We import low-price toys for a chain of discount shops, which reopens the price every year. The chain wants an infrared remote-control toy bee, small enough for a child's palm, for play indoors on tables and hard, smooth floors. It should look like a honeybee: it runs briskly while its legs seem to walk, its eyes light up, and its wings can be folded or spread by hand and stay where they are put. Children from six years up will drop it, hold its feet and run it into furniture.

The child must be able to steer it anywhere in a room. Our two-button handset exists and isn't part of this job. It sends NEC frames at 38 kHz and 940 nm: address 1 to 3 for the channel; command 1 forward, 2 turn, 3 both. The shops already sell LR44 button cells, so the toy must run on them.

| Item | Target or limit |
|---|---|
| Volume | 100,000 a year |
| Price ex works, without handset and cells | at most €1.90 |
| Size, wings folded | within 130 × 95 × 42 mm (the blister pack) |
| Mass with cells | at most 45 g |
| Speed on a hard floor | at least 0.25 m/s |
| Start | without rearing up |
| Supply | 4.5 V, LR44 cells, 11.6 mm across, 5.0 to 5.4 mm high |
| Running time on one set | 0.3 h |
| Control range indoors | at least 5 m |
| Falls | five from 0.85 m (EN 71-1) |
| Cells (EN 62115) | reached only with a tool; the screw stays with its cover |

**Design reasoning**

**1. What the brief comes down to**

The toy needs one brisk motion, one steering motion and the look of walking, all from three small cells. I plan for 35 g, a weight of 0.34 N. The hard cases are a start that tips the nose up, a child's hand on a foot or wheel, and the fall. At €1.90, every motor and every metal part has to earn its place.

**2. It rolls, and only seems to walk**

Real walking is the first alternative. A hind foot 40 mm from its pivot, swinging 8° each way, moves about 11 mm. Two such steps per turn at 5 turns a second give 0.11 m/s, less than half the target. So the bee runs on two 19 mm wheels under the abdomen and a roller under the thorax. The feet hang at least 2 mm above the floor.

**3. One motor steers**

Two motors would steer freely, but they double the motor, gear train and bridge, and the price rules that out. With one motor, its direction of turning has to choose the motion:

- The right wheel is pressed on the axle.
- The left wheel turns freely on the axle. A ratchet with two sprung pawls drives it forward only.
- In reverse the pawls slip, and a stiff back stop on the gearbox falls into teeth on the left hub and holds that wheel. The bee backs round it, nose to the right.

Forward plus this turn reaches any place in a room. The roller has to slide sideways in the turn. It carries about 0.05 N, so at a friction of 0.3 that costs some 0.2 mN·m at the axle.

At full speed a whole turn would take about 0.4 s, so the child would have to steer with short taps, and even a tap of 0.2 s, ramped up and down at 1 m/s², would roll the right wheel 1 × 0.2² = 0.04 m, which is 120° round the left one and too coarse to aim by. So in the turn the controller must give the motor only a third of the voltage, which isn't in the model yet. With the roller and the slipping pawls the turn takes an estimated 1.5 mN·m, and on full voltage the motor stalls at 10. From 0.34 m/s without load, the right wheel's speed falls to 0.34 × (1/3 − 1.5 / 10) = 0.06 m/s. A whole turn then takes about 2 s, and the same tap rolls the wheel 0.06 × 0.2 = 0.012 m, or 36°. On tired cells, at 3 V, the motor still has 10 / 3 × 3 / 4.5 = 2.2 mN·m to start with, but a whole turn takes about 5 s.

**4. Motor and gears**

At 0.25 m/s a 19 mm wheel turns at 251 rpm. The bought 6 × 12 mm coreless motor should run at about 15,000 rpm under load, so the ratio may be 60 at most. Three stages of module 0.3 (9:30, 9:33, 9:36) give 48.9, hence 307 rpm and 0.31 m/s. Two stages would need wheels of about 63 teeth, 19 mm across and as large as the road wheels. With three, the largest gear is 11.2 mm across.

| Drive axle | Torque |
|---|---|
| Running, estimated | 1 mN·m |
| Rated: 0.1 × 48.9 × 72% | 3.5 mN·m |
| Stalled: 0.29 × 48.9 × 72% | 10 mN·m |

Stalled, the last mesh carries 10 / 5.4 = 1.9 N on a 1.6 mm face. With a form factor of 0.3 that is about 13 MPa, which moulded teeth stand, as moist PA6 yields at about 40. The axle's 1.2 mm end sees 16 × 10 / (π × 1.2³) = 29 MPa in torsion. The axle runs in plain bores in the acetal gearbox with 0.1 mm of play, because ball bearings would add cost for no need.

**5. Keeping the nose down**

The centre of mass must lie ahead of the axle. The cells are the heaviest bought item, at 5.9 g, and lie face to face across the body just behind the wheels. Every 10 mm further back would cost 5.9 × 10 / 35 = 1.7 mm of the lead. The lead is estimated at 4.5 mm, with the centre 16.7 mm high, so the nose lifts at 9.81 × 4.5 / 16.7 = 2.6 m/s². The controller ramps the motor over 0.3 s, which is 1 m/s².

**6. Six legs from one eccentric**

An eccentric of 0.7 mm throw, moulded on the output gear, slides a link fore and aft. Three identical carriers turn on upright posts, each with a left and a right leg. The link's pins sit 5 mm from the middle and hind posts (8° each way) and 9 mm from the front one (4.4°), which keeps the front legs clear of the middle ones. The middle carrier is driven from the other side of its post, so the legs move as two tripods.

The legs are soft TPE. Holding one foot bends the leg and puts an estimated 2 N on the link, or 2 × 0.7 = 1.4 mN·m at the axle, which the motor can give in the run (1 + 1.4 = 2.4 of a rated 3.5). The turn then takes 1.5 + 1.4 = 2.9 mN·m. At a third of the voltage the motor has 10 / 3 = 3.3 on fresh cells but only 2.2 on tired ones, so there a held foot stops the turn until the child lets go.

**7. Body, wings and eyes**

Two ABS halves with 1.2 mm walls keep the mass down. Ahead of the wheels the seam runs along the top of the leg slot, so the legs drop in from above and the upper half closes over them. Antennae, legs and sting stand out from the body and could snap or poke, so they are TPE.

Each polypropylene wing turns on an upright peg, so on a level floor its weight doesn't swing it. An O-ring squeezed by 19% under its knob is meant to hold it against shaking. Its friction, once the staked head has crept, has still to be worked out and tested. The eyes are hollow tinted polycarbonate, each with a 3 mm LED inside.

**8. Light in, cells out**

The receiver stands on the board, behind a red window above the head. A 3 mm stem on the window brings its light to within 0.25 mm of the receiver's lens. Light from behind and the sides has to pass the shell, so its pigments must pass 940 nm.

The battery door hooks in with a tongue and closes with one screw. The screw's 1.7 mm thread is wound once through the door's 1.35 mm hole. After that its 1.1 mm waist runs free there, and the screw stays with the door.

**9. Making it at 100,000 a year**

- **Shells, door, retainer:** moulded ABS. One slide forms the roller pin's hole, another the window's seat.
- **Gearbox, pinion, output gear, hubs, roller, carriers:** moulded acetal. **Compound gears, link, ratchet, back stop:** moulded PA6. Gates sit in wells, over a groove or on free faces, since a stub on a running face would use up the play.
- **Legs:** moulded over the carriers' tongues, through two eyelets. **Tyres, antennae, sting:** moulded TPE.
- **Wings:** moulded polypropylene, heat-staked. **Eyes, window:** moulded polycarbonate.
- **Axle, roller pin:** stainless wire; the axle is headed and knurled, with no turning.
- **Board:** FR4, with its components on the top side.
- **Contacts:** stamped phosphor bronze, nickel plated.
- **Bought:** motor, cells, switch, LEDs, receiver, gear pins, O-rings and seven tapping screws.

**10. Wiring**

Nine 30 AWG leads connect cells, switch, motor, eyes and board, soldered at both ends, without plugs. Two prongs on the gear lid and a fork on the retainer keep the supply leads off the moving parts.

**11. Assembly and service**

1. Stake the back stop on the gear lid. Press in the gear pins and add motor, link, axle and gears. Close and screw the case.
2. Fit the left wheel, ratchet and right wheel, and run the unit.
3. Put roller, sting, contacts and switch in the lower shell, then the drive.
4. Drop in the three leg pairs and the retainer. Glue the LEDs into the eyes, solder the leads to the board and screw it down.
5. Glue the window and stake the wings in the upper shell.
6. Lay in antennae and eyes, close the shells and drive three screws from below.
7. Fit the cells and the door.

The owner opens only the door. A staked wing can't be replaced.

**12. Check against the brief**

| Target | Verdict |
|---|---|
| Size, wings folded | met: about 114 × 84 × 36 mm |
| Mass | met: about 35 g, estimated |
| Speed | to be tested: 0.31 m/s if the motor holds 15,000 rpm |
| Start without rearing | to be tested: 1 m/s² against 2.6 |
| Steering | to be tested once U1 has the lower voltage: 36° for a tap of 0.2 s, if children can aim with that and the motor still starts the turn on tired cells |
| Supply | three LR44 in series give 4.5 V, but missed as drawn: the contacts stand 16.2 mm apart, which barely touches 3 × 5.4 and leaves 3 × 5.0 loose by 1.2 mm; their springs must reach further in |
| Running time | to be tested: 40 mA × 0.3 h = 12 mAh of a nominal 120, but button cells give less at this current |
| Range | to be tested, above all from behind |
| Handset | not shown: the receiver suits 38 kHz, but U1's decoding of the NEC frames and the way a bee gets its channel have to be settled |
| Falls | to be tested |
| Cell access | met as built: tool needed, screw captive; after the falls, to be tested |
| Price | not costed; served by one motor, plain bores, identical carriers and a headed axle; quotes are needed before release |
| Volume | not shown: the processes suit it, but cavities, cycle times and assembly hours have to be worked out |

Weak spots:

- Against an obstacle, or up a slope of more than about 15° (4.5 / 16.7), the bee rears by some 5° onto its sting. About 0.34 × 4.5 = 1.5 mN·m lifts the nose, and the motor gives more. This stays open: the buyer has yet to say whether it may rear at furniture. If not, the motor's torque must be limited.
- The roller's lugs clear the floor by only 1.1 mm, so carpet is out.
- A leg carrier jammed solid would let the stalled motor put 10 / 0.7 = 14 N or more on the link. Only the soft legs guard against that. The link's fork would see 6 × 14 × 3.9 / (1.9 × 1.1²) = 142 MPa with the eccentric at its lowest, and even dry PA6 yields at about 80, so its prongs must be thickened or that torque capped.

design.py (build123d, millimetres) builds the pieces and their assembly, and ends with product, the parts list, where each made piece names the folder of its shop programs. Its other words: bodies: what moves as one, the first standing still; joins: how the copies of a body hold; joints: a tree, each at 0 in the pose drawn; stops: copies that meet at the end of a range; loops: pins that close a linkage; couples: gears, screws, belts and cables; followers: pushed along until they touch; rolls: how it runs on the floor; cables: drawn only; order: each copy with the way it comes from, and how far; show: about six seconds of the product at work; along: threaded on before the wire is fixed; bends: pressed aside as the other moves; yearly: how many are made in a year; spec: the ratings, loads, sizes and flows of such a product; turn: leaves its place by turning; lead: screwed in along its way; drives: what moves each axis. Part 1 of 2:

FILE: design.py
"""Infrared remote-control honeybee. The face is at x = 0, the sting toward +x, the bee's left side at -y."""
import functools
import math
from itertools import accumulate

from build123d import *


# ---------------------------------------------------------------- body
WALL = 1.2
DRAFT = 0.7  # degrees, on bosses, ribs and wells
LEAD_IN = 0.3  # the chamfer on posts and pegs, and at the mouths of bores and slots
SKIRT = 1.2  # each half is lofted this far past the seam and then trimmed to it
SEAM_Z = 17.5
SLOT_X, SLOT_Z = (17.9, 46.8), 12.8  # the legs' slot runs from here up to the seam
SEAM = [(-30, SEAM_Z), (46, SEAM_Z), (47.2, 16.2), (52, 16.2), (72, 14.9), (83, 13.6), (93.4, 11.6), (125, 11.6)]  # x, z
# Rows of the skin: x, half width, z of the back, z of the belly. A crease lies between two segments.
HEAD = [(0, 2.4, 19, 15.2), (0.8, 4.5, 20.7, 13), (2, 6.1, 23.2, 10.2), (3.4, 7.3, 25.4, 8.3), (5.6, 8.9, 27.5, 7.2), (8.3, 10.5, 28.9, 7.3), (11.2, 11.7, 29.5, 8), (14, 12.2, 28.9, 9.2)]
COLLAR = [HEAD[-1], (15.8, 12.9, 30.1, 9.1), (17.6, 12.5, 29.2, 9.8)]
THORAX = [COLLAR[-1], (19.3, 14.4, 31.8, 8.5), (22, 16, 34.2, 6.6), (26, 17.2, 35.9, 4.9), (30.5, 17.5, 36.4, 4.3), (35, 16.9, 35.9, 4.2), (38.2, 15.6, 34.4, 4.2)]
WAIST = [THORAX[-1], (40.5, 16.2, 33.2, 4), (44, 16.8, 33, 4), (46.6, 16.8, 33.3, 3.8)]
RING_1 = [WAIST[-1], (48.5, 17.6, 34.7, 2.9), (52.5, 18.4, 35.7, 2.3), (55, 18.2, 35.2, 2.4)]
RING_2 = [RING_1[-1], (57, 18.7, 36.1, 2.2), (61, 18.8, 36.1, 2.2), (64, 18.4, 35.6, 2.3), (66.5, 17.6, 34.7, 2.9)]
RING_3 = [RING_2[-1], (68.2, 17.7, 35, 2.5), (71.3, 16.9, 34.2, 2.8), (75.5, 15.3, 32.6, 3.1), (78.6, 13.4, 30.5, 4)]
RING_4 = [RING_3[-1], (80.3, 13, 30.2, 4), (84.3, 10.5, 26.7, 5.5), (86.7, 8.3, 23.8, 6.2)]
RING_5 = [RING_4[-1], (88.2, 7.6, 22.7, 6.1), (90.8, 5.7, 18.9, 7), (92.9, 3.8, 15, 8.6), (94, 1.9, 12.7, 10.3)]
ABDOMEN = [RING_1, RING_2, RING_3, RING_4, RING_5]
BELLY = [COLLAR[-1], (20.8, 13.5, 0, 7.4), (24.5, 14.2, 0, 5.3), (29, 14.7, 0, 4.3), (36, 14.9, 0, 4.2), (42, 14.9, 0, 4), (44.3, 15.3, 0, 4), WAIST[-1]]
FULL_BACK = [(0, 2.4), (5, 2.7), (11, 2.7), (17.6, 2.3), (26, 2.15), (46, 2.15), (94, 2.1)]  # x, fullness: 2 is an ellipse
FULL_BELLY = [(0, 2.2), (14, 2.3), (22, 2.1), (42, 2.1), (52, 2.35), (80, 2.35), (94, 2.1)]
SHIELD_AT, SHIELD = (41.3, 0, 20), (7.4, 14.1, 14.9)  # the bulge behind the thorax
SLIT_X, SLIT_W, SLIT_L, SLIT_R = 45.1, 0.6, 11, 25  # the curved slit behind it
CREASES, CREASE_W, CREASE_DEPTH = [((20.6, 13), (23.6, 7)), ((24.4, 14), (28.4, 6.5)), ((32.8, 14), (31.6, 5.5))], 0.6, 0.3  # under the thorax: from x, y to x, y
LIP = [(17.2, 10.5), (20, 14.2), (24, 16.1), (30, 16.7), (38, 16.6), (45, 16.1), (48, 14.6)]  # the ledge under the legs' slot: x, half width
LAP_X, LAP_H = (53, 85), 0.8  # the half lap that locates the shells
JAW = [(12.5, 5.7, 3, 3.5), (9.5, 5.7, 3, 3.4), (7, 6, 2.5, 2.6), (4.6, 6.7, 1.6, 1.3), (3.1, 7.1, 1, 0.55)]  # a mandible: z, x, y, radius

EYE_AT, EYE_TURN = (10, 7.2, 18.9), 26
EYE, EYE_WALL = (6.8, 9.6, 7.4), 1.1  # half length, half height, depth
BROW = (8, 10.4, 3.4)
SENSOR_X, SENSOR_Z, WINDOW_D, WINDOW_L = 17.3, 31.3, 3.4, 1.8
# The window's stem leads all its light to the receiver's lens. From behind and the sides the light comes through the back, whose pigments pass 940 nm.
PIPE_D, PIPE_L = 3, 5.3
SENSOR_HOOD = [(SENSOR_X, 3.2, 33.8), (21, 3.5, 34.2), (26, 3.3, 34.4)]  # x, half width, z
NOSE_HOLE = (2.6, 16, 18.5)  # width, from z, to z
NOSE_NOTCH = (4.7, 0.7, 0.6)  # across that hole, above the seam: width, height, depth

SCREW_D, PILOT_D, CLEAR_D, BOSS_D, WELL_D = 1.7, 1.35, 1.9, 3.6, 3.7  # tapping screws
SCREW_L, BOARD_SCREW_L, TAPPING_PITCH = 6, 10, 0.6
PILOT_DEPTH, SHELL_PILOTS = 5.6, (10.8, 7.3, 7.3)  # the upper shell's bosses are cored to the wall
SHELL_SCREWS = [(11.5, 0, SEAM_Z), (49.8, -14.6, 16.2), (49.8, 14.6, 16.2)]  # x, y, z where the bosses meet

# ---------------------------------------------------------------- wings, antennae, sting
WING_AT = (26.3, 13.3, 27.6)  # the foot of the knob
KNOB_D, KNOB_H, KNOB_FOOT, BALL_D = 5.8, 5.2, 1.5, 5.3
PEG_D, PEG_HOLE, PEG_L, PEG_DRAFT = 3.2, 3.36, 5.6, 0.55
PEG_HEAD = (4.5, 1.4)  # heat-staked inside the back: diameter, height
RING_BORE, RING_CORD, RING_GAP = 3, 0.8, 0.65  # an O-ring under the knob, squeezed by 19%, keeps the wing as it is set
RIGHT_WING_POSE = 2
WING_RANGE = (-0.6, 132)  # the blade lies on the abdomen at one end; at the other its root bears on the thorax
WING_T, WING_RISE, WING_PITCH, WING_ROLL = 0.7, 3.8, 0.035, 0.55  # the blade's top at the knob, and its slopes along x and y
WING_REAR = [(1, 0), (9.6, -0.6), (16.7, 0.6), (22, 2.3), (28, 4.1), (34, 4.7), (40.6, 3.5), (47.2, 1), (53.4, -2.9), (58.5, -6.9), (64.1, -12.8), (69.7, -19.6), (71.7, -24.5)]
WING_FRONT = [(68.7, -28), (62.9, -28.6), (55.2, -27.3), (46.6, -24.8), (38.1, -21.9), (29.7, -18.3), (21.3, -14.1), (15.1, -10.4), (8.7, -7), (3, -4), (0, -2.2)]
VEINS = [[(4.5, -2.4), (17.2, -8.3), (29.7, -14.4), (40, -19.8), (51.2, -24.6), (60.5, -27.7)], [(17.2, -8.3), (28.9, -11.2), (39.2, -13.7), (51.5, -16.2), (63.4, -18.6), (68.6, -19.2)],
         [(40, -19.8), (54.5, -21.2), (70.8, -24.7)], [(39.2, -13.7), (54.5, -21.2), (63.4, -18.6)], [(11, -5.3), (27.6, -4.8), (36.5, -5.4), (48.6, -9.3), (63, -12.6)],
         [(4.5, -2.4), (22.6, -2.2), (35.7, -3), (48.9, -4.7), (55.6, -5.3)], [(22.6, -2.2), (33, 0.6), (43, 2)], [(33, 0.6), (48.9, -4.7)]]
VEIN_W, VEIN_H = 0.45, 0.15
WING_ROOT = [(1.2, -2.4, -0.15, 1.2), (13, -8.2, -1.2, 0.05)]  # the blade thickens toward the knob: x, from y, to y, added thickness
MESH_PITCH, MESH_DEPTH = 1.5, 0.06  # the tool's mesh texture
SCAPE = [(3.4, -3, 15.9, 1.15), (0.7, -4.25, 15.9, 1.25), (-1.4, -5.1, 16.9, 1.45), (-3.2, -5.8, 18.9, 1.35), (-4.5, -6.3, 20.6, 1.45), (-5.2, -6.55, 21.6, 0.6)]  # x, y, z, radius
FEELER = ((-4.5, -6.3, 20.5), (-15.3, -12.3, 14.1))
BEADS, BEAD_R = 8, (1.25, 1.45)
PAD_X, PAD_W, PAD_T, PAD_SQUEEZE = (2.6, 7.6), 4.4, 1.6, 0.25  # the antennae's bridge is clamped between ribs of both shells
PAD_PEG_X, PAD_PEG_D = 5.6, 1.6
STING_X, STING_Z, SHELF_Z = 90.7, 10.2, 11.8  # the tail's shelf lies between the sting's cone and its flange
STING_NECK, STING_FLANGE = (3, 88.4, 92.1), (5.8, 89.2, 1.4)  # width, from x, to x; diameter, x, thickness
STING = [(0, 0, 3.3), (0.7, -2.3, 2.7), (1.65, -5, 1.55), (2.35, -6.6, 0.7), (2.5, -6.95, 0.3)]  # x, z, radius

# ---------------------------------------------------------------- legs
POST_X, POST_D, POST_DRAFT = (23, 32.25, 41.5), 3.3, 0.55
ARMS = (-9, 5, -5)  # y of the link's pin at each carrier: the middle one swings against the others, the front one less, to clear it
PLAY, SLIDE_PLAY = 0.1, 0.2  # in the linkage's bores, slots and fork; and where the link slides
BUFFER_Y, BUFFER_GAP = (8.1, 9), 0.04  # ribs between the carriers stop their overswing, so that the legs keep apart
LEG_Z, LEG_ROOT, SHOULDER_Y = 15.15, 10.3, 10.6
LEG_JOINTS, JOINT_DEPTH = (4, 8), 0.3  # the rows at which a leg's segments meet
BAR_W, BAR_T, TONGUE_W, TONGUE_L = 3.4, 1.3, 2.65, 4.9
EYELET, EYELET_PITCH = (1.55, 1), 2.4  # each leg is moulded round a tongue and through its two eyelets
LINK_Z, LINK_T, LINK_PIN_D = 12.7, 1.1, 1.4
# The left legs, about their posts and in mid swing: x, y, z, radius.
FRONT_LEG = [(0, -LEG_ROOT, LEG_Z, 1.95), (-0.2, -14.8, LEG_Z, 2), (-2.5, -17.9, 15.5, 2), (-4.6, -19.9, 17.4, 1.9), (-5.7, -21.4, 19.7, 2), (-7.3, -23.7, 20.3, 2.1), (-8.8, -26, 17.8, 2.15), (-9.9, -27.3, 15.4, 2.05),
             (-10.5, -27.8, 13.9, 1.85), (-13.1, -28.3, 8.8, 2.35), (-15.9, -29.1, 5.5, 1.3), (-17.8, -30.5, 4.3, 0.75), (-20.2, -32.3, 3.9, 0.35)]
MIDDLE_LEG = [(0, -LEG_ROOT, LEG_Z, 1.95), (-0.15, -14.8, LEG_Z, 2), (-1.6, -18.6, 15.1, 2.1), (-3.5, -21.3, 16.7, 2.15), (-4.6, -23.1, 18.6, 2.2), (-5.5, -25.9, 19.3, 2.45), (-6.5, -28.8, 17.4, 2.5), (-7.3, -30.6, 14.9, 2.4),
              (-7.9, -31.4, 12.7, 2.1), (-9.3, -32.4, 8.5, 2.3), (-10.7, -33.4, 4.8, 1.35), (-11.7, -34.5, 3.4, 0.9), (-12.8, -36, 2.7, 0.45)]
HIND_LEG = [(0, -LEG_ROOT, LEG_Z, 1.95), (0.1, -14.8, LEG_Z, 2), (0.3, -18.5, 15.1, 2.2), (0.4, -21.8, 16.4, 2.3), (0.3, -23.3, 17.3, 2.25), (-0.2, -26.7, 19.7, 2.6), (-1, -30.2, 21, 2.7), (-1.7, -33, 19.5, 2.3),
            (-2.1, -34, 17.4, 2), (-2.6, -35, 14.3, 2.2), (-3.5, -36, 9, 1.55), (-4.5, -37.4, 6.2, 1.15), (-5.7, -40.2, 4.9, 0.5)]

# ---------------------------------------------------------------- drive
WHEEL_D, WHEEL_W, WHEEL_Y, HUB_D, TREADS, TYRE_STRETCH = 19, 3, 8, 15.2, 24, 0.2
KEYS, KEY_D = 6, 1  # ribs on the hubs that drive the tyres
AXLE = (54, WHEEL_D / 2)
AXLE_D, AXLE_L, AXLE_CHAMFER, PIN_D, PIN_L = 1.5, 23, 0.2, 1, 8
END_D, SEAT_D, COLLAR_D, PRESS = 1.2, 1.8, 2.6, 0.05  # the axle's knurled ends, the output gear's knurled seat, and the collar that it stops on
MODULE, SHIFT, BACKLASH = 0.3, 0.3, 0.05
PINION_TEETH, FIRST_TEETH, SECOND_TEETH, OUTPUT_TEETH = 9, 30, 33, 36
TRAIN_ANGLES = (70, 105, 155)  # from each shaft to the next, from the axle up to the motor
THROW, CRANK_ANGLE, CAM_D = 0.7, 145, 4.6
LID_Y, CASE_Y = (-2.6, -1.5), (6.3, 7.4)  # faces of the lid, and of the case's floor
CAM_Y, OUTPUT_Y = (-1.4, 1.2), (1.2, 2.8)
SECOND_Y = (1.1, 3.2, 4.5, 5.7)  # pinion, wheel, hub
FIRST_Y = (3, 4.9, 6.2)  # pinion, wheel
PINION_Y, PIN_Y = (4.2, 6.1), -1.15
PIN_ROOM = 0.35  # under the gear pins, which are pressed in to their height: ISO 2338 lets them be 0.25 longer
STUB_W, STUB_H = 1.2, 0.5  # the room for the stub of a gear's pin gate
FIRST_GATE_R, OUTPUT_GATE_R = 1.9, 3.3  # the first gear's stub runs in a groove of the case, the output gear's stands in a well
THRUST_D, THRUST_R = 1.3, 2.3  # two pegs of the case bear on the second gear's web, and keep its gated hub off the floor
END_FLOAT, HUB_Y, RATCHET_Z, CAP_T = 0.1, 7.75, 1.1, 0.8  # cam to lid, and collar to case; the inner faces of right hub and ratchet, and the caps that they stop on
MOTOR_D, MOTOR_L, MOTOR_SHAFT, MOTOR_E, MOTOR_Y = 6, 12, 0.8, 4, 2.1
CASE_SCREWS = [(46.3, 8.7), (53.5, 29.2)]
CASE_BOTTOM, LID_FOOT = 5.4, (46.8, 59.7, 5.4, 8)
SILL, GEAR_ROOM = (48.4, 59.6, 1.1), 0.5  # the belly's sill shuts the case below: from x, to x, wall; the room under the output gear
LINK_GUIDE_X = (47.9, 49.3, 55)  # the lid's guides begin; the one under the link ends; the one over it ends
CLIP_AT, CLIP_D, CLIP_GAP, CLIP_Y = (58, 23.8), 1.3, 0.7, -6.8  # two prongs on the lid hold the cells' leads
CLICKS, CLICK_R, STOP_R = 12, (5.5, 5.95), (3.7, 4.4)  # teeth in the left hub for the ratchet, and on it for the back stop
STOP_ANGLE, STOP_OFFSET, STOP_Y, STOP_T, TEETH_Y, LEAF_T, LEAF_W = 20, (7, 5), (-7.5, -5.4), 1.5, -6, 0.6, 1.5
STOP_PEG, STOP_EYE, STOP_HEAD = 2.6, 1.5, (3.5, 0.5)  # the back stop's peg, the length of its eye, and the heat-staked head that keeps it clear of the wheel
STOP_STUD = 1.8  # the head is formed from this stud against the peg's shoulder, so that the back stop stays free
ROLLER_X, ROLLER_D, ROLLER_W, ROLLER_PIN_D, ROLLER_PIN_Y, ROLLER_PLAY = 24.7, 6.6, 2.4, 1.5, -3.4, 0.16
ROLLER_ROOM = 3.4  # between the lugs, for the roller and its gate's stub
LUGS = [(2.9, 2.2, 4), (1.4, 4.2, 3)]  # the lug on each side of the roller, and the rib on it: radius, y, z

# ---------------------------------------------------------------- electrics
CELL_D, CELL_H, CELL_X, CELL_Z = 11.6, 5.4, 71, 12.2  # IEC 60086 LR44, 5.0 to 5.4 high; the stack lies across, close behind the wheels, plus to the right
WELL_L, WELL_W = 16.8, 12  # the cells' well, for three LR44
SIGN_Y, SIGN_L, SIGN_W, SIGN_DEPTH = 4, 2.6, 0.7, 0.25  # the polarity is sunk in the well's roof
DOOR_SCREW_X, DOOR_BOSS_Z, DOOR_EAR, DOOR_SEAT = 79.9, 6.8, 6, 1.3  # the ear's width, and its thickness under the screw
DOOR_FRONT, DOOR_TONGUE, DOOR_HEEL_Z = 63.9, (11, 2.1, 4.15, 1.4), 5.95  # tongue: width, length, z, thickness
DOOR_GAP, DOOR_SWING = 0.15, 0.25  # all round, and more at the edges that swing
DOOR_SCREW_L, WAIST_D, WAIST_L = 10, 1.1, 5.4  # the captive screw: its thread is wound through the door once, and its waist then runs free in it
THREAD_ROOM = 2.8  # under its pilot: the loosened thread swings out of here with the door
CONTACT_T, CONTACT_W, CONTACT_Y, CONTACT_Z, CONTACT_R, CONTACT_HOLE = 0.2, 6, 9.2, 24, 0.45, 1
CONTACT_LEGS, CONTACT_BENDS = (4, WALL - 2 * CONTACT_R, 0.6, 9.4, 0.95, 4.8), (-90, -90, 2, 26, -60)  # solder leg, top, heel, spring, rise to the knee, lead-in
NICHE_Y, NICHE_Z = (6.1, 11.15), 15.4  # the contact's way through the well's roof, and the window that its lead-in swings into
CONTACT_BARB = (0.15, 1.2)  # height and length, on both edges of the solder leg
SWITCH_AT, SWITCH, SWITCH_TRAVEL = (36.9, 0, 9.1), (8.5, 3.7, 3.5), 2
RETAINER_Z, BOARD_Z, FORK_Y, FORK_GAP = 17.55, 20.3, (4.75, 7.5), 1.4  # the retainer's fork holds the switch's leads
BOARD, BOARD_R, BOARD_PEG_D = (22.6, 18, 0.8), 1, 1.2
RECEIVER_X, RECEIVER_PITCH, RECEIVER = -4.2, 2.54, (-1.2, 1.6, 3)  # from the board's middle; its face, back and half width
WIRE_HOLE, WIRE_PITCH = 0.8, 2
WIRE_PADS = {"supply": (9.6, -6.4), "motor": (9.6, 6.4), "left eye": (-9.6, -6.4), "right eye": (-9.6, 6.4)}  # pairs of holes
LED_Z = 1.3  # the flange's outer face, from the eye's base


def polar(start, length, angle):
    return start[0] + length * math.cos(math.radians(angle)), start[1] + length * math.sin(math.radians(angle))


def xyz(at, y=0.0):
    return [at[0], y, at[1]]


SECOND = polar(AXLE, MODULE * (PINION_TEETH + OUTPUT_TEETH) / 2, TRAIN_ANGLES[0])
FIRST = polar(SECOND, MODULE * (PINION_TEETH + SECOND_TEETH) / 2, TRAIN_ANGLES[1])
MOTOR = polar(FIRST, MODULE * (PINION_TEETH + FIRST_TEETH) / 2, TRAIN_ANGLES[2])
CAM = polar(AXLE, THROW, CRANK_ANGLE)
LINK_SHIFT = CAM[0] - AXLE[0]
SWINGS = [math.degrees(math.atan(-LINK_SHIFT / arm)) for arm in ARMS]
STOP = polar(polar(AXLE, STOP_OFFSET[0], STOP_ANGLE), STOP_OFFSET[1], STOP_ANGLE + 90)
STOP_HEAD_Y = STOP_Y[1] - STOP_EYE - PLAY
WELL = Pos(CELL_X, 0, 0) * Rot(0, 0, 90)  # x along the cells' stack
TOWER_Z = CONTACT_Z - CONTACT_R + 0.1
BACK, UNDER = 1, -1
LOW = (Align.CENTER, Align.CENTER, Align.MIN)


# ---------------------------------------------------------------- plain solids
def block(x0, x1, y0, y1, z0, z1):
    return Solid.make_box(abs(x1 - x0), abs(y1 - y0), abs(z1 - z0), Plane((min(x0, x1), min(y0, y1), min(z0, z1))))


def rod(d, start, end, draft=0.0):
    """A round bar, d across at its start, that narrows by its draft toward its end."""
    way = Vector(end) - Vector(start)
    plane = Plane(start, z_dir=way)
    if not draft:
        return Solid.make_cylinder(d / 2, way.length, plane)
    return Solid.make_cone(d / 2, d / 2 - way.length * math.tan(math.radians(draft)), way.length, plane)


def post(d, x, y, z0, z1, draft=0.0):
    return rod(d, (x, y, z0), (x, y, z1), draft)


def shaft(d, at, y0, y1, draft=0.0):
    return rod(d, (at[0], y0, at[1]), (at[0], y1, at[1]), draft)


def mouth(d, at, way, chamfer=LEAD_IN):
    """The lead-in of a bore that begins at this point and runs this way."""
    return Solid.make_cone(d / 2 + chamfer, d / 2 - 0.1, chamfer + 0.1, Plane(at, z_dir=way))


def peg(d, start, end, draft=0.0):
    """A round bar with a lead-in at its end, where it is d across."""
    way = Vector(end) - Vector(start)
    r, length = d / 2, way.length
    outline = [(0, 0), (r + length * math.tan(math.radians(draft)), 0), (r, length - LEAD_IN), (r - LEAD_IN, length), (0, length)]
    return Plane(start, z_dir=way).location * Solid.revolve(Face(Wire.make_polygon([(x, 0, z) for x, z in outline])), 360, Axis.Z)


def rib(x0, x1, y0, y1, z0, z1, draft=DRAFT, lead=(0, 0)):
    """A block that has these sizes at z1 and grows by its draft toward z0. lead: its lead-in at z1, along x and y."""
    grow = abs(z1 - z0) * math.tan(math.radians(draft))
    (x0, x1), (y0, y1) = sorted((x0, x1)), sorted((y0, y1))
    rings = [(grow, grow, z0), (0, 0, z1 - math.copysign(2 * max(lead), z1 - z0))] + [(-lead[0], -lead[1], z1)] * any(lead)
    return Solid.make_loft([Wire.make_polygon([(x0 - u, y0 - v, z), (x1 + u, y0 - v, z), (x1 + u, y1 + v, z), (x0 - u, y1 + v, z)]) for u, v, z in rings], ruled=True)


def across(points, y0, y1):
    """An outline of (x, z) points, extruded along y."""
    return Solid.extrude(Face(Wire.make_polygon([(x, y0, z) for x, z in points])), (0, y1 - y0, 0))


def egg(a, b, c):
    return Solid.make_sphere(1).transform_geometry(Matrix([[a, 0, 0, 0], [0, b, 0, 0], [0, 0, c, 0], [0, 0, 0, 1]]))


# ---------------------------------------------------------------- sculpted solids
def between(table, x):
    (x0, v0), (x1, v1) = next((pair for pair in zip(table, table[1:]) if x <= pair[1][0]), table[-2:])
    return v0 + (v1 - v0) * (x - x0) / (x1 - x0)


def flowing(rows, step):
    """Rows at even steps, on a smooth curve through the given ones."""
    gaps = [math.dist(a, b) for a, b in zip(rows, rows[1:])]
    rates = [[(v - u) / h for u, v in zip(a, b)] for a, b, h in zip(rows, rows[1:], gaps)]
    inner = [[(p * k + q * h) / (h + k) for p, q in zip(a, b)] for a, b, h, k in zip(rates, rates[1:], gaps, gaps[1:])]
    slopes = [[1.5 * p - 0.5 * q for p, q in zip(rates[0], inner[0])], *inner, [1.5 * p - 0.5 * q for p, q in zip(rates[-1], inner[-1])]]
    run, count, out = [0, *accumulate(gaps)], max(round(sum(gaps) / step), 4), []
    for i in range(1, count):
        s = run[-1] * i / count
        k = max(j for j in range(len(gaps)) if run[j] <= s)
        t, h = (s - run[k]) / gaps[k], gaps[k]
        out.append(tuple((1 + 2 * t) * (1 - t) ** 2 * a + t * (1 - t) ** 2 * h * p + t * t * (3 - 2 * t) * b + t * t * (t - 1) * h * q for a, b, p, q in zip(rows[k], rows[k + 1], slopes[k], slopes[k + 1])))
    return [rows[0], *out, rows[-1]]


def arch(x, half, base, crown, full):
    """Half a section at x, from its base to its crown, with draft at its feet."""
    k, high = (8 * 2 ** (-1 / full) - 4) / 3, crown - base
    lean = min(0.02 * abs(high) * k, 0.1 * half)
    sides = [Edge.make_bezier((x, s * half, base), (x, s * (half - lean), base + k * high), (x, s * k * half, crown), (x, 0, crown)) for s in (1, -1)]
    return Wire([*sides, Edge.make_line((x, -half, base), (x, half, base))])


def jointed(segments):
    """One solid of lofts, each of which starts with the last section of the one before."""
    lofts = [Solid.make_loft(sections) for sections in segments]
    caps = [Face(segments[0][0]), Face(segments[-1][-1])]
    return Solid(Shell([*caps, *(f for loft in lofts for f in loft.faces()[:-2])])).fix()


def seam(x):
    return between(SEAM, x)


def section(x, half, crown, side, skirt):
    level = sum(seam(x + d) for d in range(-3, 4)) / 7
    return arch(x, half, level - side * skirt, crown, between(FULL_BACK if side == BACK else FULL_BELLY, x))


def profile(side, step):
    """The segments of the back or of the underside, as rows of x, half width and crown."""
    segments = [HEAD, COLLAR, *([THORAX, WAIST] if side == BACK else [BELLY]), *ABDOMEN]
    return [flowing([(r[0], r[1], r[2] if side == BACK else r[3]) for r in rows], step) for rows in segments]


@functools.cache
def skin(side):
    """The outside of a half of the body: one loft for each segment, joined at the creases."""
    return jointed([[section(*row, side, SKIRT) for row in rows] for rows in profile(side, 1.6)])


def inside(side, wall, x):
    """Half width and crown at x, one wall under the skin."""
    near = [(r, math.sqrt(wall**2 - (r[0] - x) ** 2)) for rows in fine_profile(side) for r in rows if abs(r[0] - x) < wall]
    return min(r[1] - d for r, d in near), side * min(side * r[2] - d for r, d in near)


@functools.cache
def fine_profile(side):
    return profile(side, 0.1)


@functools.cache
def room(side, wall=WALL):
    """The hollow of a half of the body."""
    first, last = wall + 0.1, RING_5[-1][0] - wall - 0.3
    fine = [(x, *inside(side, wall, x)) for x in (first + (last - first) * i / 300 for i in range(301))]
    return Solid.make_loft([section(*row, side, SKIRT + 0.6) for row in flowing(fine, 1.7)])


def past_seam(side, lift=0.0):
    """All that lies beyond the seam, seen from this half."""
    line = [(x, z + lift) for x, z in SEAM]
    return across([*line, (line[-1][0], SEAM_Z - side * 50), (line[0][0], SEAM_Z - side * 50)], -50, 50)


def plan(rows, z0, z1):
    """A symmetric outline of (x, half width) rows, extruded along z."""
    left, right = ([Vector(x, s * y, z0) for x, y in rows] for s in (-1, 1))
    return Solid.extrude(Face(Wire([Edge.make_spline(left), Edge.make_line(left[-1], right[-1]), Edge.make_spline(right), Edge.make_line(right[0], left[0])])), (0, 0, z1 - z0))


def lap(inset, longer=0.0):
    """The plan of the half lap along the abdomen's seam."""
    x0, x1 = LAP_X[0] - longer, LAP_X[1] + longer
    return plan([(x, inside(BACK, inset, x)[0]) for x in (x0 + (x1 - x0) * i / 22 for i in range(23))], 8, 22)


def limb(rows, joints=(), step=0.7):
    """A round limb through rows of x, y, z and radius, with a crease at each joint's row."""
    cuts = [0, *joints, len(rows) - 1]
    parts = [flowing(rows[a:b + 1], step) for a, b in zip(cuts, cuts[1:])]
    path = [parts[0][0], *(row for part in parts for row in part[1:])]
    marks = [0, *accumulate(len(part) - 1 for part in parts)]
    rings, side = [], Vector(0, 0, -1)
    for i, row in enumerate(path):
        way = (Vector(path[min(i + 2, len(path) - 1)][:3]) - Vector(path[max(i - 2, 0)][:3])).normalized()
        side = (side - way * side.dot(way)).normalized()
        waist = sum(JOINT_DEPTH * 0.25 ** abs(i - mark) for mark in marks[1:-1])
        rings.append(Wire.make_circle(row[3] - waist, Plane(row[:3], x_dir=side, z_dir=way)))
    return jointed([rings[a:b + 1] for a, b in zip(marks, marks[1:])])


def eye_place(side):
    """Origin in the eye's base, z outward, y upright. side: -1 left, 1 right."""
    turn = math.radians(EYE_TURN)
    return Plane((EYE_AT[0], side * EYE_AT[1], EYE_AT[2]), x_dir=(-side * math.cos(turn), -math.sin(turn), 0), z_dir=(-math.sin(turn), side * math.cos(turn), 0)).location


def eye_seats(play=0.06):
    """The room of both eyes, and the way from it into the head."""
    dome = egg(*(v + play for v in EYE)) & block(-20, 20, -20, 20, -play, 20)
    way = egg(EYE[0] - EYE_WALL, EYE[1] - EYE_WALL, EYE[2] - 2)
    return [eye_place(side) * shape for shape in (dome, way) for side in (-1, 1)]


def brows():
    return [eye_place(side) * egg(*BROW) for side in (-1, 1)]


def nose_hole(grow=0.0):
    width, z0, z1 = NOSE_HOLE
    return block(-2, 2.2, -width / 2 - grow, width / 2 + grow, z0 - grow, z1 + grow)


def nose_notch(grow=0.0):
    width, height, depth = NOSE_NOTCH
    return block(-2, depth + grow, -width / 2 - grow, width / 2 + grow, SEAM_Z - 1, SEAM_Z + height + grow)


def shield_slit(grow=0.0):
    outer, inner = (post(2 * SLIT_R + way * (SLIT_W + 2 * grow), SLIT_X - SLIT_R, 0, 29, 36) for way in (1, -1))
    return (outer - inner) & block(SLIT_X - 3, SLIT_X + 3, -SLIT_L / 2 - grow, SLIT_L / 2 + grow, 30, 35)


def pad_ribs(z0, z1):
    """Two ribs that bear on the antennae's bridge at z1."""
    return both_sides([rib(PAD_X[0] + 0.1, PAD_X[1] - 0.4, PAD_W / 2 - 0.8, PAD_W / 2, z0, z1, 0.55)])


def both_sides(shapes):
    return [*shapes, *(s.mirror(Plane.XZ) for s in shapes)]


# ---------------------------------------------------------------- shells
def make_upper_shell():
    x, y, z = WING_AT
    top_x, top_z = CASE_SCREWS[1]
    eye_x, (_, back, half) = POST_X[1] + RECEIVER_X, RECEIVER
    _, flange_x, flange_t = STING_FLANGE
    with BuildPart() as saddles:  # they hold the gearbox down by its top boss, and take its torque both ways
        add([rib(top_x - 2.9, top_x + 2.9, py, py + 0.8, 38, top_z + 0.5) for py in (LID_Y[1] + 1, CASE_Y[0] - 1)])
        add(shaft(BOSS_D + 0.04, CASE_SCREWS[1], LID_Y[1], CASE_Y[1], 0.55), mode=Mode.SUBTRACT)
    with BuildPart() as hollow:
        add(room(BACK))
        add(Pos(SHIELD_AT) * egg(*(v - WALL - 0.3 for v in SHIELD)) & block(36, 47, -9, 9, 25, 40))
        add(rib(SENSOR_X + WINDOW_L + 1.6, 26, -1.7, 1.7, 26, SENSOR_Z + 0.3, 2))  # the light's way from the window
        add([post(BOSS_D, *at, 38, -DRAFT) for at in SHELL_SCREWS], mode=Mode.SUBTRACT)
        add(both_sides([rib(SHELL_SCREWS[1][0] - 0.6, SHELL_SCREWS[1][0] + 0.6, SHELL_SCREWS[2][1], 19, 30, SHELL_SCREWS[1][2] + 0.5)]), mode=Mode.SUBTRACT)
        add(both_sides([post(KNOB_D + 2.7, x, y, z - RING_GAP - WALL, 38, -2), post(PEG_HOLE + 2, x, y, z - PEG_L, z, -2), rib(x - 2, x + 2, y, 19, z, z - PEG_L, 2)]), mode=Mode.SUBTRACT)
        add(rib(MOTOR[0] + 1.6, MOTOR[0] + 2.5, MOTOR_Y - MOTOR_L - 0.25, SHELL_SCREWS[1][1] + 0.7, 38, MOTOR[1] - 1, lead=(0, 0.5)), mode=Mode.SUBTRACT)  # keeps the motor in its seat
        add(saddles.part, mode=Mode.SUBTRACT)
        add(both_sides([rib(eye_x - 0.4, eye_x + 0.4, half + 0.15, half + 2, 38, SENSOR_Z - 3, lead=(0, 0.6))]), mode=Mode.SUBTRACT)  # three ribs aim the receiver at the window
        add(rib(eye_x + back + 0.15, eye_x + back + 2, -0.4, 0.4, 38, SENSOR_Z - 3, lead=(0.6, 0)), mode=Mode.SUBTRACT)
        add(rib(flange_x - 0.4, flange_x + 0.4, -2.6, 2.6, 26, SHELF_Z + flange_t - 0.1), mode=Mode.SUBTRACT)  # holds the sting's flange flat
    with BuildPart() as shell:
        add(skin(BACK))
        add([*brows(), Pos(SHIELD_AT) * Rot(0, 90, 0) * egg(SHIELD[2], SHIELD[1], SHIELD[0])])
        add(Solid.make_loft([arch(px, width, 28, crown, 2.3) for px, width, crown in SENSOR_HOOD]))
        add(both_sides([post(PEG_HOLE + 1.45, x, y, z, 22.6, -1)]))
        add(past_seam(BACK), mode=Mode.SUBTRACT)
        add(hollow.part, mode=Mode.SUBTRACT)
        add(lap(WALL / 2 - 0.03, 0.2) & past_seam(BACK, LAP_H + 0.1), mode=Mode.SUBTRACT)
        add(eye_seats(), mode=Mode.SUBTRACT)
        add([clamp & (room(BACK, WALL / 2)) for clamp in pad_ribs(30, SCAPE[0][2] + PAD_T / 2 - PAD_SQUEEZE)])
        add([nose_hole(), nose_notch(), shield_slit(), *both_sides([post(KNOB_D + 0.7, x, y, z - RING_GAP, z + 9, -2)])], mode=Mode.SUBTRACT)
        add(both_sides([post(PEG_HOLE, x, y, z, z - PEG_L - 0.1, PEG_DRAFT), mouth(PEG_HOLE, (x, y, z - RING_GAP), (0, 0, -1), 0.1), post(PEG_HEAD[0] + 0.3, x, y, z - PEG_L, 18, -1)]), mode=Mode.SUBTRACT)
        add(rod(WINDOW_D, (SENSOR_X, 0, SENSOR_Z), (13, 0, SENSOR_Z), -0.55), mode=Mode.SUBTRACT)  # the scoop in the collar
        add([rod(WINDOW_D, (SENSOR_X, 0, SENSOR_Z), (SENSOR_X + WINDOW_L + 0.3, 0, SENSOR_Z)), rod(PIPE_D + 0.08, (SENSOR_X, 0, SENSOR_Z), (23, 0, SENSOR_Z))], mode=Mode.SUBTRACT)
        add([post(PILOT_D + 0.05, px, py, pz - 1, pz + depth, 0.55) for (px, py, pz), depth in zip(SHELL_SCREWS, SHELL_PILOTS)], mode=Mode.SUBTRACT)
    return shell.part


def vault(x0, x1, width, top, grow=0.0):
    """A round-topped tunnel along x, open below, with draft."""
    r, lean = width / 2 + grow, 0.2
    z = top - width / 2
    outline = Wire([Edge.make_line((x0, -r - lean, 0), (x0, -r, z)), Edge.make_three_point_arc((x0, -r, z), (x0, 0, z + r), (x0, r, z)), Edge.make_line((x0, r, z), (x0, r + lean, 0)), Edge.make_line((x0, r + lean, 0), (x0, -r - lean, 0))])
    return Solid.extrude(Face(outline), (x1 - x0, 0, 0))


def cell_well(grow=0.0):
    """The cells' well; its end walls lean in by their draft."""
    end, top, lean = WELL_L / 2 + grow, CELL_Z + WELL_W / 2 + 2, 0.22
    return WELL * (vault(-end - 1, end + 1, WELL_W, CELL_Z + WELL_W / 2, min(grow, 1)) & across([(-end - lean, -1), (end + lean, -1), (end, top), (-end, top)], -9, 9))


def niches():
    """At each end of the well: the channel in which a contact hangs, and the window under it."""
    (inner, outer), half = NICHE_Y, CONTACT_W / 2 + 0.05
    side = across([(inner, -1), (outer + 0.13, -1), (outer, NICHE_Z), (CONTACT_Y + 0.12, NICHE_Z), (CONTACT_Y, TOWER_Z), (inner, TOWER_Z)], -9, 9)
    return both_sides([WELL * (side & rib(0, 20, -half, half, -1, TOWER_Z, 0.55))])


def polarity_signs():
    """Plus, minus and a cell with its negative cap, sunk in the well's roof."""
    floor = shaft(WELL_W + 2 * SIGN_DEPTH, (CELL_X, CELL_Z), -WELL_L / 2, WELL_L / 2)
    bar = lambda u, length, width: floor & WELL * block(u - length / 2, u + length / 2, -width / 2, width / 2, CELL_Z, CELL_Z + WELL_W)
    return [bar(SIGN_Y, SIGN_W, SIGN_L), bar(SIGN_Y, SIGN_L, SIGN_W), bar(-SIGN_Y, SIGN_W, SIGN_L), bar(0.2, 2, 4.2), bar(-1, 0.6, 3)]


def roller_well(grow=0.0):
    r, half = ROLLER_D / 2 + 0.4 + grow, ROLLER_ROOM / 2 + grow
    return Pos(ROLLER_X, 0, 0) * Rot(0, 0, 90) * (vault(-half - 1, half + 1, 2 * r, ROLLER_D / 2 + r) & rib(0.08 - half, half - 0.08, -9, 9, -1, 9))


def door_ear(grow=0.0, swing=0.0):
    r = DOOR_EAR / 2 + grow
    return post(2 * r, DOOR_SCREW_X + swing, 0, 0, DOOR_BOSS_Z) + block(CELL_X + WELL_W / 2 - 1, DOOR_SCREW_X + swing, -r, r, 0, DOOR_BOSS_Z)


def door_step():
    """The door's room under the well's front wall."""
    half = DOOR_TONGUE[0] / 2 + DOOR_GAP
    return block(DOOR_FRONT - DOOR_GAP, CELL_X - WELL_W / 2 + 1, -half, half, 0, DOOR_HEEL_Z + 0.05)


def wheel_openings(grow=0.0):
    return both_sides([shaft(WHEEL_D + 0.9 + 2 * grow, AXLE, 5, 13) & rib(40, 70, WHEEL_Y - 0.4 - grow, WHEEL_Y + WHEEL_W + 0.4 + grow, 20, 0)])


def lever_opening(grow=0.0):
    x, _, z = SWITCH_AT
    return rib(x - 1.2 - grow, x + 1.2 + grow, -2.45 - grow, 2.45 + grow, z, 2)


def screw_wells(grow=0.0):
    return [post(WELL_D + 2 * grow, x, y, z - WALL + grow, 0, -DRAFT) for x, y, z in SHELL_SCREWS]


def sting_seat(grow=0.0, top=STING_Z):
    return post(2 * (STING[0][2] + 0.1 + grow), STING_X, 0, top, 2, -2)


def sting_slot(grow=0.0):
    """The slot in the tail's shelf, which opens to the rear."""
    width, x0, x1 = STING_NECK
    half, r = width / 2 + grow, STING[0][2] + 0.02 + grow
    edge = [(x0 - grow, half - 0.6), (x0 + 0.6 - grow, half), (x1 - LEAD_IN - grow, half), (x1 - grow, half + LEAD_IN), (x1 - grow, r), (x1 + 4, r)]
    return Solid.extrude(Face(Wire.make_polygon([(x, side * y, STING_Z) for side in (1, -1) for x, y in edge[::side]])), (0, 0, 3))


def lug(r, y, z):
    """A post with a round foot, which hangs beside the roller."""
    foot = Edge.make_three_point_arc((0, 0, -r), (r * 0.6, 0, -r * 0.8), (r, 0, 0))
    side = Wire.make_polygon([(r, 0, 0), (r + 0.25, 0, 4.5), (0, 0, 4.5), (0, 0, -r)], close=False)
    return Pos(ROLLER_X, y, z) * Rot(0, 0, -math.copysign(90, y)) * Solid.revolve(Face(Wire([foot, *side.edges()])), 360, Axis.Z)


def creases():
    grooves = []
    for start, end in CREASES:
        heading = math.degrees(math.atan2(end[1] - start[1], end[0] - start[0]))
        grooves.append(Pos(*start, 0) * Rot(0, 0, heading) * block(0, math.dist(start, end), -CREASE_W / 2, CREASE_W / 2, 3, SLOT_Z - 1.6))
    return [groove - room(UNDER, CREASE_DEPTH) for groove in both_sides(grooves)]


def buffers():
    """Ribs between the carriers, just clear of their swing."""
    slopes = [THROW / abs(arm) for arm in ARMS]
    reach = [BAR_W / 2 * math.hypot(1, slope) + BUFFER_Y[1] * slope + BUFFER_GAP for slope in slopes]
    return both_sides([rib(POST_X[i] + reach[i], POST_X[i + 1] - reach[i + 1], *BUFFER_Y, 4, LEG_Z + BAR_T / 2 + 0.8, 0.55, (0.5, 0)) for i in range(2)])


def leg_slot(lift=0.0):
    x0, x1 = SLOT_X[0] - lift, SLOT_X[1] + lift
    z = SLOT_Z - lift
    return across([(x0 - 0.2, 19), (x0, z + 0.8), (x0 + 0.8, z), (x1 - 1.6, z), (x1 - 0.5, z + 0.5), (x1, z + 1.5), (x1 + 0.15, 19)], -50, 50)


def antenna_notches(grow=0.0):
    (x0, y0, z, _), (x1, y1, _, r) = SCAPE[:2]
    slot = Rot(180, 0, 0) * vault(-1, 5, 2 * r + 0.15, 3 + r + 0.07, grow)
    return both_sides([Pos(x0, y0, z + 3) * Rot(0, 0, math.degrees(math.atan2(y1 - y0, x1 - x0))) * slot])

def make_lower_shell():
    sx, _, sz = SWITCH_AT
    length, width, height = SWITCH
    tongue_w, tongue_l, tongue_z, _ = DOOR_TONGUE
    foot_x0, foot_x1, _, _ = LID_FOOT
    sill_x0, sill_x1, sill_t = SILL
    pad_z, waist_z, tip_z = SCAPE[0][2] - PAD_T / 2, DOOR_BOSS_Z - DOOR_SEAT + WAIST_L, DOOR_BOSS_Z - DOOR_SEAT + DOOR_SCREW_L
    cheek = (CONTACT_W / 2 - 0.01, CONTACT_W / 2 + 1.2)
    with BuildPart() as hollow:
        add(room(UNDER))
        add([post(WELL_D + 1.9, x, y, z + 1, 0, -DRAFT) for x, y, z in SHELL_SCREWS], mode=Mode.SUBTRACT)
        add([roller_well(1), sting_seat(WALL, SHELF_Z), Pos(0, 0, 1) * door_ear(DOOR_GAP + 0.9, DOOR_SWING)], mode=Mode.SUBTRACT)
        add(rib(sx - width / 2 - 1.3, sx + width / 2 + 1.3, -length / 2 - 1, length / 2 + 1, 2, sz - 0.6), mode=Mode.SUBTRACT)
    with BuildPart() as fittings:
        for x in POST_X:
            add([peg(POST_D, (x, 0, 4), (x, 0, RETAINER_Z), POST_DRAFT), rib(x - 0.45, x + 0.45, -2.9, 2.9, 4, LINK_Z - 0.05)])
        add([peg(1.8, (x, 0, RETAINER_Z), (x, 0, RETAINER_Z + 1.4)) for x in POST_X[::2]])
        add(buffers())
        add([*pad_ribs(6, pad_z), rib(PAD_PEG_X - 0.8, PAD_PEG_X + 0.8, -PAD_W / 2 + 0.4, PAD_W / 2 - 0.4, 6, pad_z), peg(PAD_PEG_D, (PAD_PEG_X, 0, pad_z), (PAD_PEG_X, 0, SEAM_Z - 0.2))])
        add([cell_well(WALL), post(THREAD_ROOM + 2, DOOR_SCREW_X, 0, tip_z + 1.6, DOOR_BOSS_Z, -DRAFT)])
        tower = [rib(CONTACT_Y - 0.6, CONTACT_Y + WALL, -cheek[1], cheek[1], 3, TOWER_Z, 0.55), *both_sides([rib(CONTACT_Y + 0.5, CONTACT_Y + WALL + 0.55, *cheek, 3, TOWER_Z, 0.55)])]
        add(both_sides([WELL * part for part in tower]))  # each contact straddles a tower, and its barbs bite into the cheeks
        add(rib(DOOR_FRONT - tongue_l - 0.6, DOOR_FRONT + 0.5, -tongue_w / 2 - 1, tongue_w / 2 + 1, 2, tongue_z - 0.05))  # the ledge for the door's tongue
        with BuildPart():  # the gearbox's cradle
            add([rib(foot_x0 - 1.6, foot_x1 + 1.4, y, y + 0.95, 2, 7.6, lead=(0, 0.25)) for y in (LID_Y[1] + 0.1, CASE_Y[0] - 1.3)])
            add(Solid.extrude(case_outline(1.03, -4), (0, 12, 0)), mode=Mode.SUBTRACT)
            add([rib(foot_x0 + 1.3, foot_x1 - 0.8, LID_Y[0] - 1.05, LID_Y[0] - 0.1, 2, 7, lead=(0, LEAD_IN))])
        with BuildPart():  # the sill that it stands on
            add(block(sill_x0, sill_x1, LID_Y[0] - 0.5, CASE_Y[1], 2, CASE_BOTTOM))
            add(block(sill_x0 + sill_t, sill_x1 - sill_t, LID_Y[1], CASE_Y[0], 2, CASE_BOTTOM), mode=Mode.SUBTRACT)
    with BuildPart() as shell:
        add(skin(UNDER))
        add([*brows(), plan(LIP, SLOT_Z - 1.3, SLOT_Z + 3.3)])
        add(both_sides([jointed([[Wire.make_circle(r, Plane((x, y, z))) for z, x, y, r in rows] for rows in (JAW[:2], JAW[1:])])]))
        add(creases(), mode=Mode.SUBTRACT)
        add([lug(r, side * y, z) for r, y, z in LUGS for side in (-1, 1)])
        add(past_seam(UNDER) - (lap(WALL / 2 + 0.03) - past_seam(UNDER, LAP_H)), mode=Mode.SUBTRACT)
        add(leg_slot(), mode=Mode.SUBTRACT)
        add(hollow.part, mode=Mode.SUBTRACT)
        add(eye_seats(), mode=Mode.SUBTRACT)
        add(fittings.part & (room(UNDER, WALL / 2) + block(20, 84, -12, 12, 13, 26)))
        add([nose_hole(), *antenna_notches(), *screw_wells(), sting_seat(), roller_well()], mode=Mode.SUBTRACT)
        add([sting_slot(0.05), block(STING_X, 96, -STING[0][2] - 0.07, STING[0][2] + 0.07, 2, STING_Z), block(STING_X - 5, 96, -STING[0][2] - 0.07, STING[0][2] + 0.07, SHELF_Z, 15)], mode=Mode.SUBTRACT)
        add([cell_well(), *niches(), door_ear(DOOR_GAP, DOOR_SWING), door_step()], mode=Mode.SUBTRACT)
        add(polarity_signs(), mode=Mode.SUBTRACT)
        add([*wheel_openings(), shaft(2 * (tip_radius(OUTPUT_TEETH) + GEAR_ROOM), AXLE, OUTPUT_Y[0] - GEAR_ROOM, OUTPUT_Y[1] + GEAR_ROOM)], mode=Mode.SUBTRACT)
        add([rib(sx - width / 2 + 0.04, sx + width / 2 - 0.04, -length / 2, length / 2, sz + 1, sz - height, 0.55), lever_opening()], mode=Mode.SUBTRACT)
        add([post(CLEAR_D, x, y, z + 1, 0, -DRAFT) for x, y, z in SHELL_SCREWS], mode=Mode.SUBTRACT)
        add(post(PILOT_D - 0.05, POST_X[1], 0, BOARD_Z + BOARD[2] - BOARD_SCREW_L - 0.7, 20, -0.55), mode=Mode.SUBTRACT)
        add([post(PILOT_D - 0.05, DOOR_SCREW_X, 0, tip_z + 0.6, 2, -0.55), post(THREAD_ROOM, DOOR_SCREW_X, 0, waist_z - 0.7, 2, -0.55)], mode=Mode.SUBTRACT)
        add([mouth(PILOT_D, (DOOR_SCREW_X, 0, waist_z - 0.7), (0, 0, 1), 0.65), mouth(THREAD_ROOM, (DOOR_SCREW_X, 0, DOOR_BOSS_Z), (0, 0, 1), 0.2)], mode=Mode.SUBTRACT)
        add(shaft(ROLLER_PIN_D - 0.02, (ROLLER_X, ROLLER_D / 2), ROLLER_PIN_Y, 8), mode=Mode.SUBTRACT)
    return shell.part


def make_battery_door():
    width, length, z, thick = DOOR_TONGUE
    front, rear, tip = CELL_X - WELL_W / 2, CELL_X + WELL_W / 2 - DOOR_SWING, DOOR_FRONT - length
    with BuildPart() as outline:
        add([block(front, rear, -WELL_L / 2, WELL_L / 2, 0, 10), door_ear(), block(DOOR_FRONT, front + 1, -width / 2, width / 2, 0, z + thick)])
        add(block(CELL_X - CONTACT_W / 2 - 0.1, CELL_X + CONTACT_W / 2 - 0.1 - DOOR_SWING, 0.05 - NICHE_Y[1], NICHE_Y[1] - 0.05, 0, 10))  # it covers the contacts' windows too
    with BuildPart() as hollow:
        add(room(UNDER))
        add([block(55, front + 1.3, -width / 2, width / 2, 0, z + thick), block(rear - 1.1, 90, -DOOR_EAR / 2, DOOR_EAR / 2, 0, DOOR_BOSS_Z)], mode=Mode.SUBTRACT)
        for y in (0.7 - CELL_H, 0, CELL_H - 0.7):  # a saddle under each cell, which stiffens the door from end to end
            add(rib(front - 1, rear - 0.6, y - WALL / 2, y + WALL / 2, 2, DOOR_BOSS_Z) - shaft(CELL_D + 0.1, (CELL_X, CELL_Z), -20, 20) - block(55, front + 1.3, -9, 9, z + thick, 9), mode=Mode.SUBTRACT)
    with BuildPart() as door:
        add(skin(UNDER) & outline.part)
        add(hollow.part, mode=Mode.SUBTRACT)
        add(across([(front + 1.3, z), (tip + 0.5, z), (tip, z + LEAD_IN), (tip, z + thick - 0.4), (tip + 0.6, z + thick), (DOOR_FRONT + 0.2, z + thick), (DOOR_FRONT + 0.6, DOOR_HEEL_Z), (front + 1.3, DOOR_HEEL_Z)], -width / 2, width / 2))
        add([post(3.5, DOOR_SCREW_X, 0, 0, DOOR_BOSS_Z - DOOR_SEAT), post(PILOT_D, DOOR_SCREW_X, 0, 0, 8)], mode=Mode.SUBTRACT)
    return door.part


# ---------------------------------------------------------------- eyes, window, antennae, sting, wings
def make_eye():
    with BuildPart() as hollow:
        add(egg(*(v - EYE_WALL for v in EYE)))
        add(post(5, 0, 0, LED_Z, 8, -1), mode=Mode.SUBTRACT)  # the LED's socket
    with BuildPart() as eye:
        add(egg(*EYE))
        split(bisect_by=Plane.XY)
        add(hollow.part, mode=Mode.SUBTRACT)
        add(post(3.06, 0, 0, 0, EYE[2] - EYE_WALL - 0.3), mode=Mode.SUBTRACT)
    return eye.part


def make_window():
    with BuildPart() as window:
        Cylinder(WINDOW_D / 2 - 0.04, WINDOW_L, align=LOW)
        fillet(window.edges().group_by(Axis.Z)[-1], 1.1)
        add(post(PIPE_D, 0, 0, 0, -PIPE_L, 0.55))
        chamfer(window.edges().group_by(Axis.Z)[0], 0.1)
    return window.part


def feeler():
    """The beaded end of the left antenna."""
    start, end = map(Vector, FEELER)
    pitch = (end - start).length / (BEADS + 0.4)
    edges, last = [Edge.make_line((0, 0, 0), (0.95, 0, 0))], (0.95, 0, 0)
    for i in range(BEADS - 1):
        r = BEAD_R[0] + (BEAD_R[1] - BEAD_R[0]) * i / (BEADS - 1)
        top = (r - 0.22, 0, (i + 1) * pitch)
        edges.append(Edge.make_three_point_arc(last, (r, 0, (i + 0.5) * pitch), top))
        last = top
    r = BEAD_R[1]
    middle = last[2] + math.sqrt(r**2 - last[0] ** 2)
    edges += [Edge.make_three_point_arc(last, (r, 0, middle), (0, 0, middle + r)), Edge.make_line((0, 0, middle + r), (0, 0, 0))]
    return Plane(start, z_dir=end - start).location * Solid.revolve(Face(Wire(edges)), 360, Axis.Z)


def make_antennae():
    """Both antennae on one bridge, whose key shows in the face."""
    x, y, z, _ = SCAPE[0]
    width, z0, z1 = NOSE_HOLE
    with BuildPart() as antennae:
        add(both_sides([limb(SCAPE, step=0.6) + feeler()]))
        add([block(PAD_X[0], x + 0.8, y - 0.3, -y + 0.3, z - PAD_T / 2, z + PAD_T / 2), block(*PAD_X, -PAD_W / 2, PAD_W / 2, z - PAD_T / 2, z + PAD_T / 2)])
        add(block(0.45, x + 0.3, -width / 2 + 0.1, width / 2 - 0.1, z0 + 0.03, z1 - 0.05))
        add(post(PAD_PEG_D + 0.04, PAD_PEG_X, 0, z - PAD_T, z + PAD_T), mode=Mode.SUBTRACT)
    return antennae.part


def make_sting():
    d, x, thick = STING_FLANGE
    with BuildPart() as sting:
        add(Solid.make_loft([Wire.make_circle(r, Plane((STING_X + px, 0, STING_Z + z))) for px, z, r in STING]))
        add((post(2 * STING[0][2], STING_X, 0, STING_Z, SHELF_Z) & sting_slot()) - past_seam(UNDER, -0.02))
        add(post(d, x, 0, SHELF_Z, SHELF_Z + thick, 5))  # the flange, trapped between the shells
    return sting.part


def on_blade(x, y, lift=0.0):
    return Vector(x, y, WING_RISE + WING_PITCH * x + WING_ROLL * y + lift)


def blade_patch(points, lift, thick):
    return Solid.extrude(Face(Wire.make_polygon([on_blade(x, y, lift) for x, y in points])), (0, 0, thick))


@functools.cache
def make_left_wing():
    thick = WING_T * math.hypot(1, WING_ROLL)
    rim = [on_blade(x, y) for x, y in WING_REAR + WING_FRONT]
    top = Face(Wire([Edge.make_spline(rim), Edge.make_line(rim[-1], rim[0])]))
    with BuildPart() as wing:
        add(Solid.extrude(top, (0, 0, -thick)))
        veins = []
        for vein in VEINS:
            headings = [math.degrees(math.atan2(vein[min(i + 1, len(vein) - 1)][1] - vein[max(i - 1, 0)][1], vein[min(i + 1, len(vein) - 1)][0] - vein[max(i - 1, 0)][0])) for i in range(len(vein))]
            left, right = ([polar(p, VEIN_W / 2, a + turn) for p, a in zip(vein, headings)] for turn in (90, -90))
            veins.append(blade_patch(left + right[::-1], -0.2, 0.2 + VEIN_H))
        add(veins)
        add(Solid.make_loft([Wire.make_polygon([on_blade(x, y, lift) for y, lift in ((y0, -0.3), (y1, -0.3), (y1, -thick - more), (y0, -thick - more))]) for x, y0, y1, more in WING_ROOT], ruled=True))
        with BuildSketch(Plane.XZ):  # a ball on its foot
            with BuildLine():
                foot, ball, head, high = KNOB_D / 2, BALL_D / 2, PEG_HEAD[0] / 2, PEG_HEAD[1]
                end = PEG_D / 2 - PEG_L * math.tan(math.radians(PEG_DRAFT))
                Polyline((0, KNOB_H), (0, -PEG_L - high), (head - 0.7, -PEG_L - high), (head, -PEG_L - high + 0.7), (head, -PEG_L), (end, -PEG_L), (PEG_D / 2, 0), (foot, 0),
                         (foot - 0.05, KNOB_FOOT - 0.2), (ball + 0.03, KNOB_FOOT), (ball, KNOB_H - ball))
                RadiusArc((ball, KNOB_H - ball), (0, KNOB_H), -ball)
            make_face()
        revolve(axis=Axis.Z)
        cells, half = [], MESH_PITCH * 0.36
        for i in range(round(2 * rim[len(WING_REAR) - 1].X / MESH_PITCH)):
            for j in range(-32, 6):
                x, y = i * MESH_PITCH * 0.8, (j + i % 2 / 2) * MESH_PITCH * 0.9
                corners = [(x + 1.6 * half, y), (x, y + 0.9 * half), (x - 1.6 * half, y), (x, y - 0.9 * half)]
                if x > WING_ROOT[1][0] + 1 and all(between(WING_FRONT[::-1], px) + 0.7 < py < between(WING_REAR, px) - 0.7 for px, py in corners) and x < WING_FRONT[0][0]:
                    cells.append(blade_patch(corners, -thick - 0.2, 0.2 + MESH_DEPTH))
        add(cells, mode=Mode.SUBTRACT)
    return wing.part


def make_right_wing():
    left = make_left_wing()
    with BuildPart() as wing:
        add(left)
        mirror(about=Plane.XZ, mode=Mode.REPLACE)
    return wing.part


# ---------------------------------------------------------------- legs and their linkage
def tongue():
    """A carrier's left end, with the two eyelets through which a leg is moulded."""
    with BuildPart(mode=Mode.PRIVATE) as end:
        with BuildSketch(Plane.XY.offset(LEG_Z)):
            with Locations((0, -SHOULDER_Y)):
                SlotOverall(2 * TONGUE_L, TONGUE_W, rotation=90)
                Rectangle(BAR_W, 2 * TONGUE_L, align=(Align.CENTER, Align.MIN), mode=Mode.SUBTRACT)
            with Locations(*[(0, -SHOULDER_Y - TONGUE_L + (i + 1) * EYELET_PITCH - EYELET[0] / 2) for i in range(2)]):
                SlotOverall(*EYELET, rotation=90, mode=Mode.SUBTRACT)
        extrude(amount=BAR_T / 2, both=True)
    return end.part


def leg(rows, side):
    with BuildPart() as piece:
        add(limb(rows, LEG_JOINTS))
        add([block(-3, 3, 0, -SHOULDER_Y, 10, 20), tongue()], mode=Mode.SUBTRACT)
        if side > 0:
            mirror(about=Plane.XZ, mode=Mode.REPLACE)
    return piece.part


def make_left_front_leg():
    return leg(FRONT_LEG, -1)


def make_right_front_leg():
    return leg(FRONT_LEG, 1)


def make_left_middle_leg():
    return leg(MIDDLE_LEG, -1)


def make_right_middle_leg():
    return leg(MIDDLE_LEG, 1)


def make_left_hind_leg():
    return leg(HIND_LEG, -1)


def make_right_hind_leg():
    return leg(HIND_LEG, 1)


def make_carrier():
    low, top = LINK_Z + LINK_T + 0.05, RETAINER_Z - 0.15
    with BuildPart() as carrier:
        with BuildSketch(Plane.XY.offset(LEG_Z - BAR_T / 2)):
            Rectangle(BAR_W, 2 * SHOULDER_Y)
            with Locations((0, (ARMS[0] + ARMS[2]) / 2), (0, -(ARMS[0] + ARMS[2]) / 2)):  # the link's pin runs in either slot
                SlotCenterToCenter(ARMS[2] - ARMS[0] + 0.3, LINK_PIN_D + PLAY, rotation=90, mode=Mode.SUBTRACT)
        extrude(amount=BAR_T)
        chamfer([edge for slot in carrier.faces().sort_by(Axis.Z)[0].inner_wires() for edge in slot.edges()], LEAD_IN)
        add([*both_sides([tongue()]), post(POST_D + 2, 0, 0, low, top)])
        add([post(POST_D + PLAY, 0, 0, top, low, -POST_DRAFT), mouth(POST_D + PLAY + 0.06, (0, 0, low), (0, 0, 1))], mode=Mode.SUBTRACT)
    return carrier.part
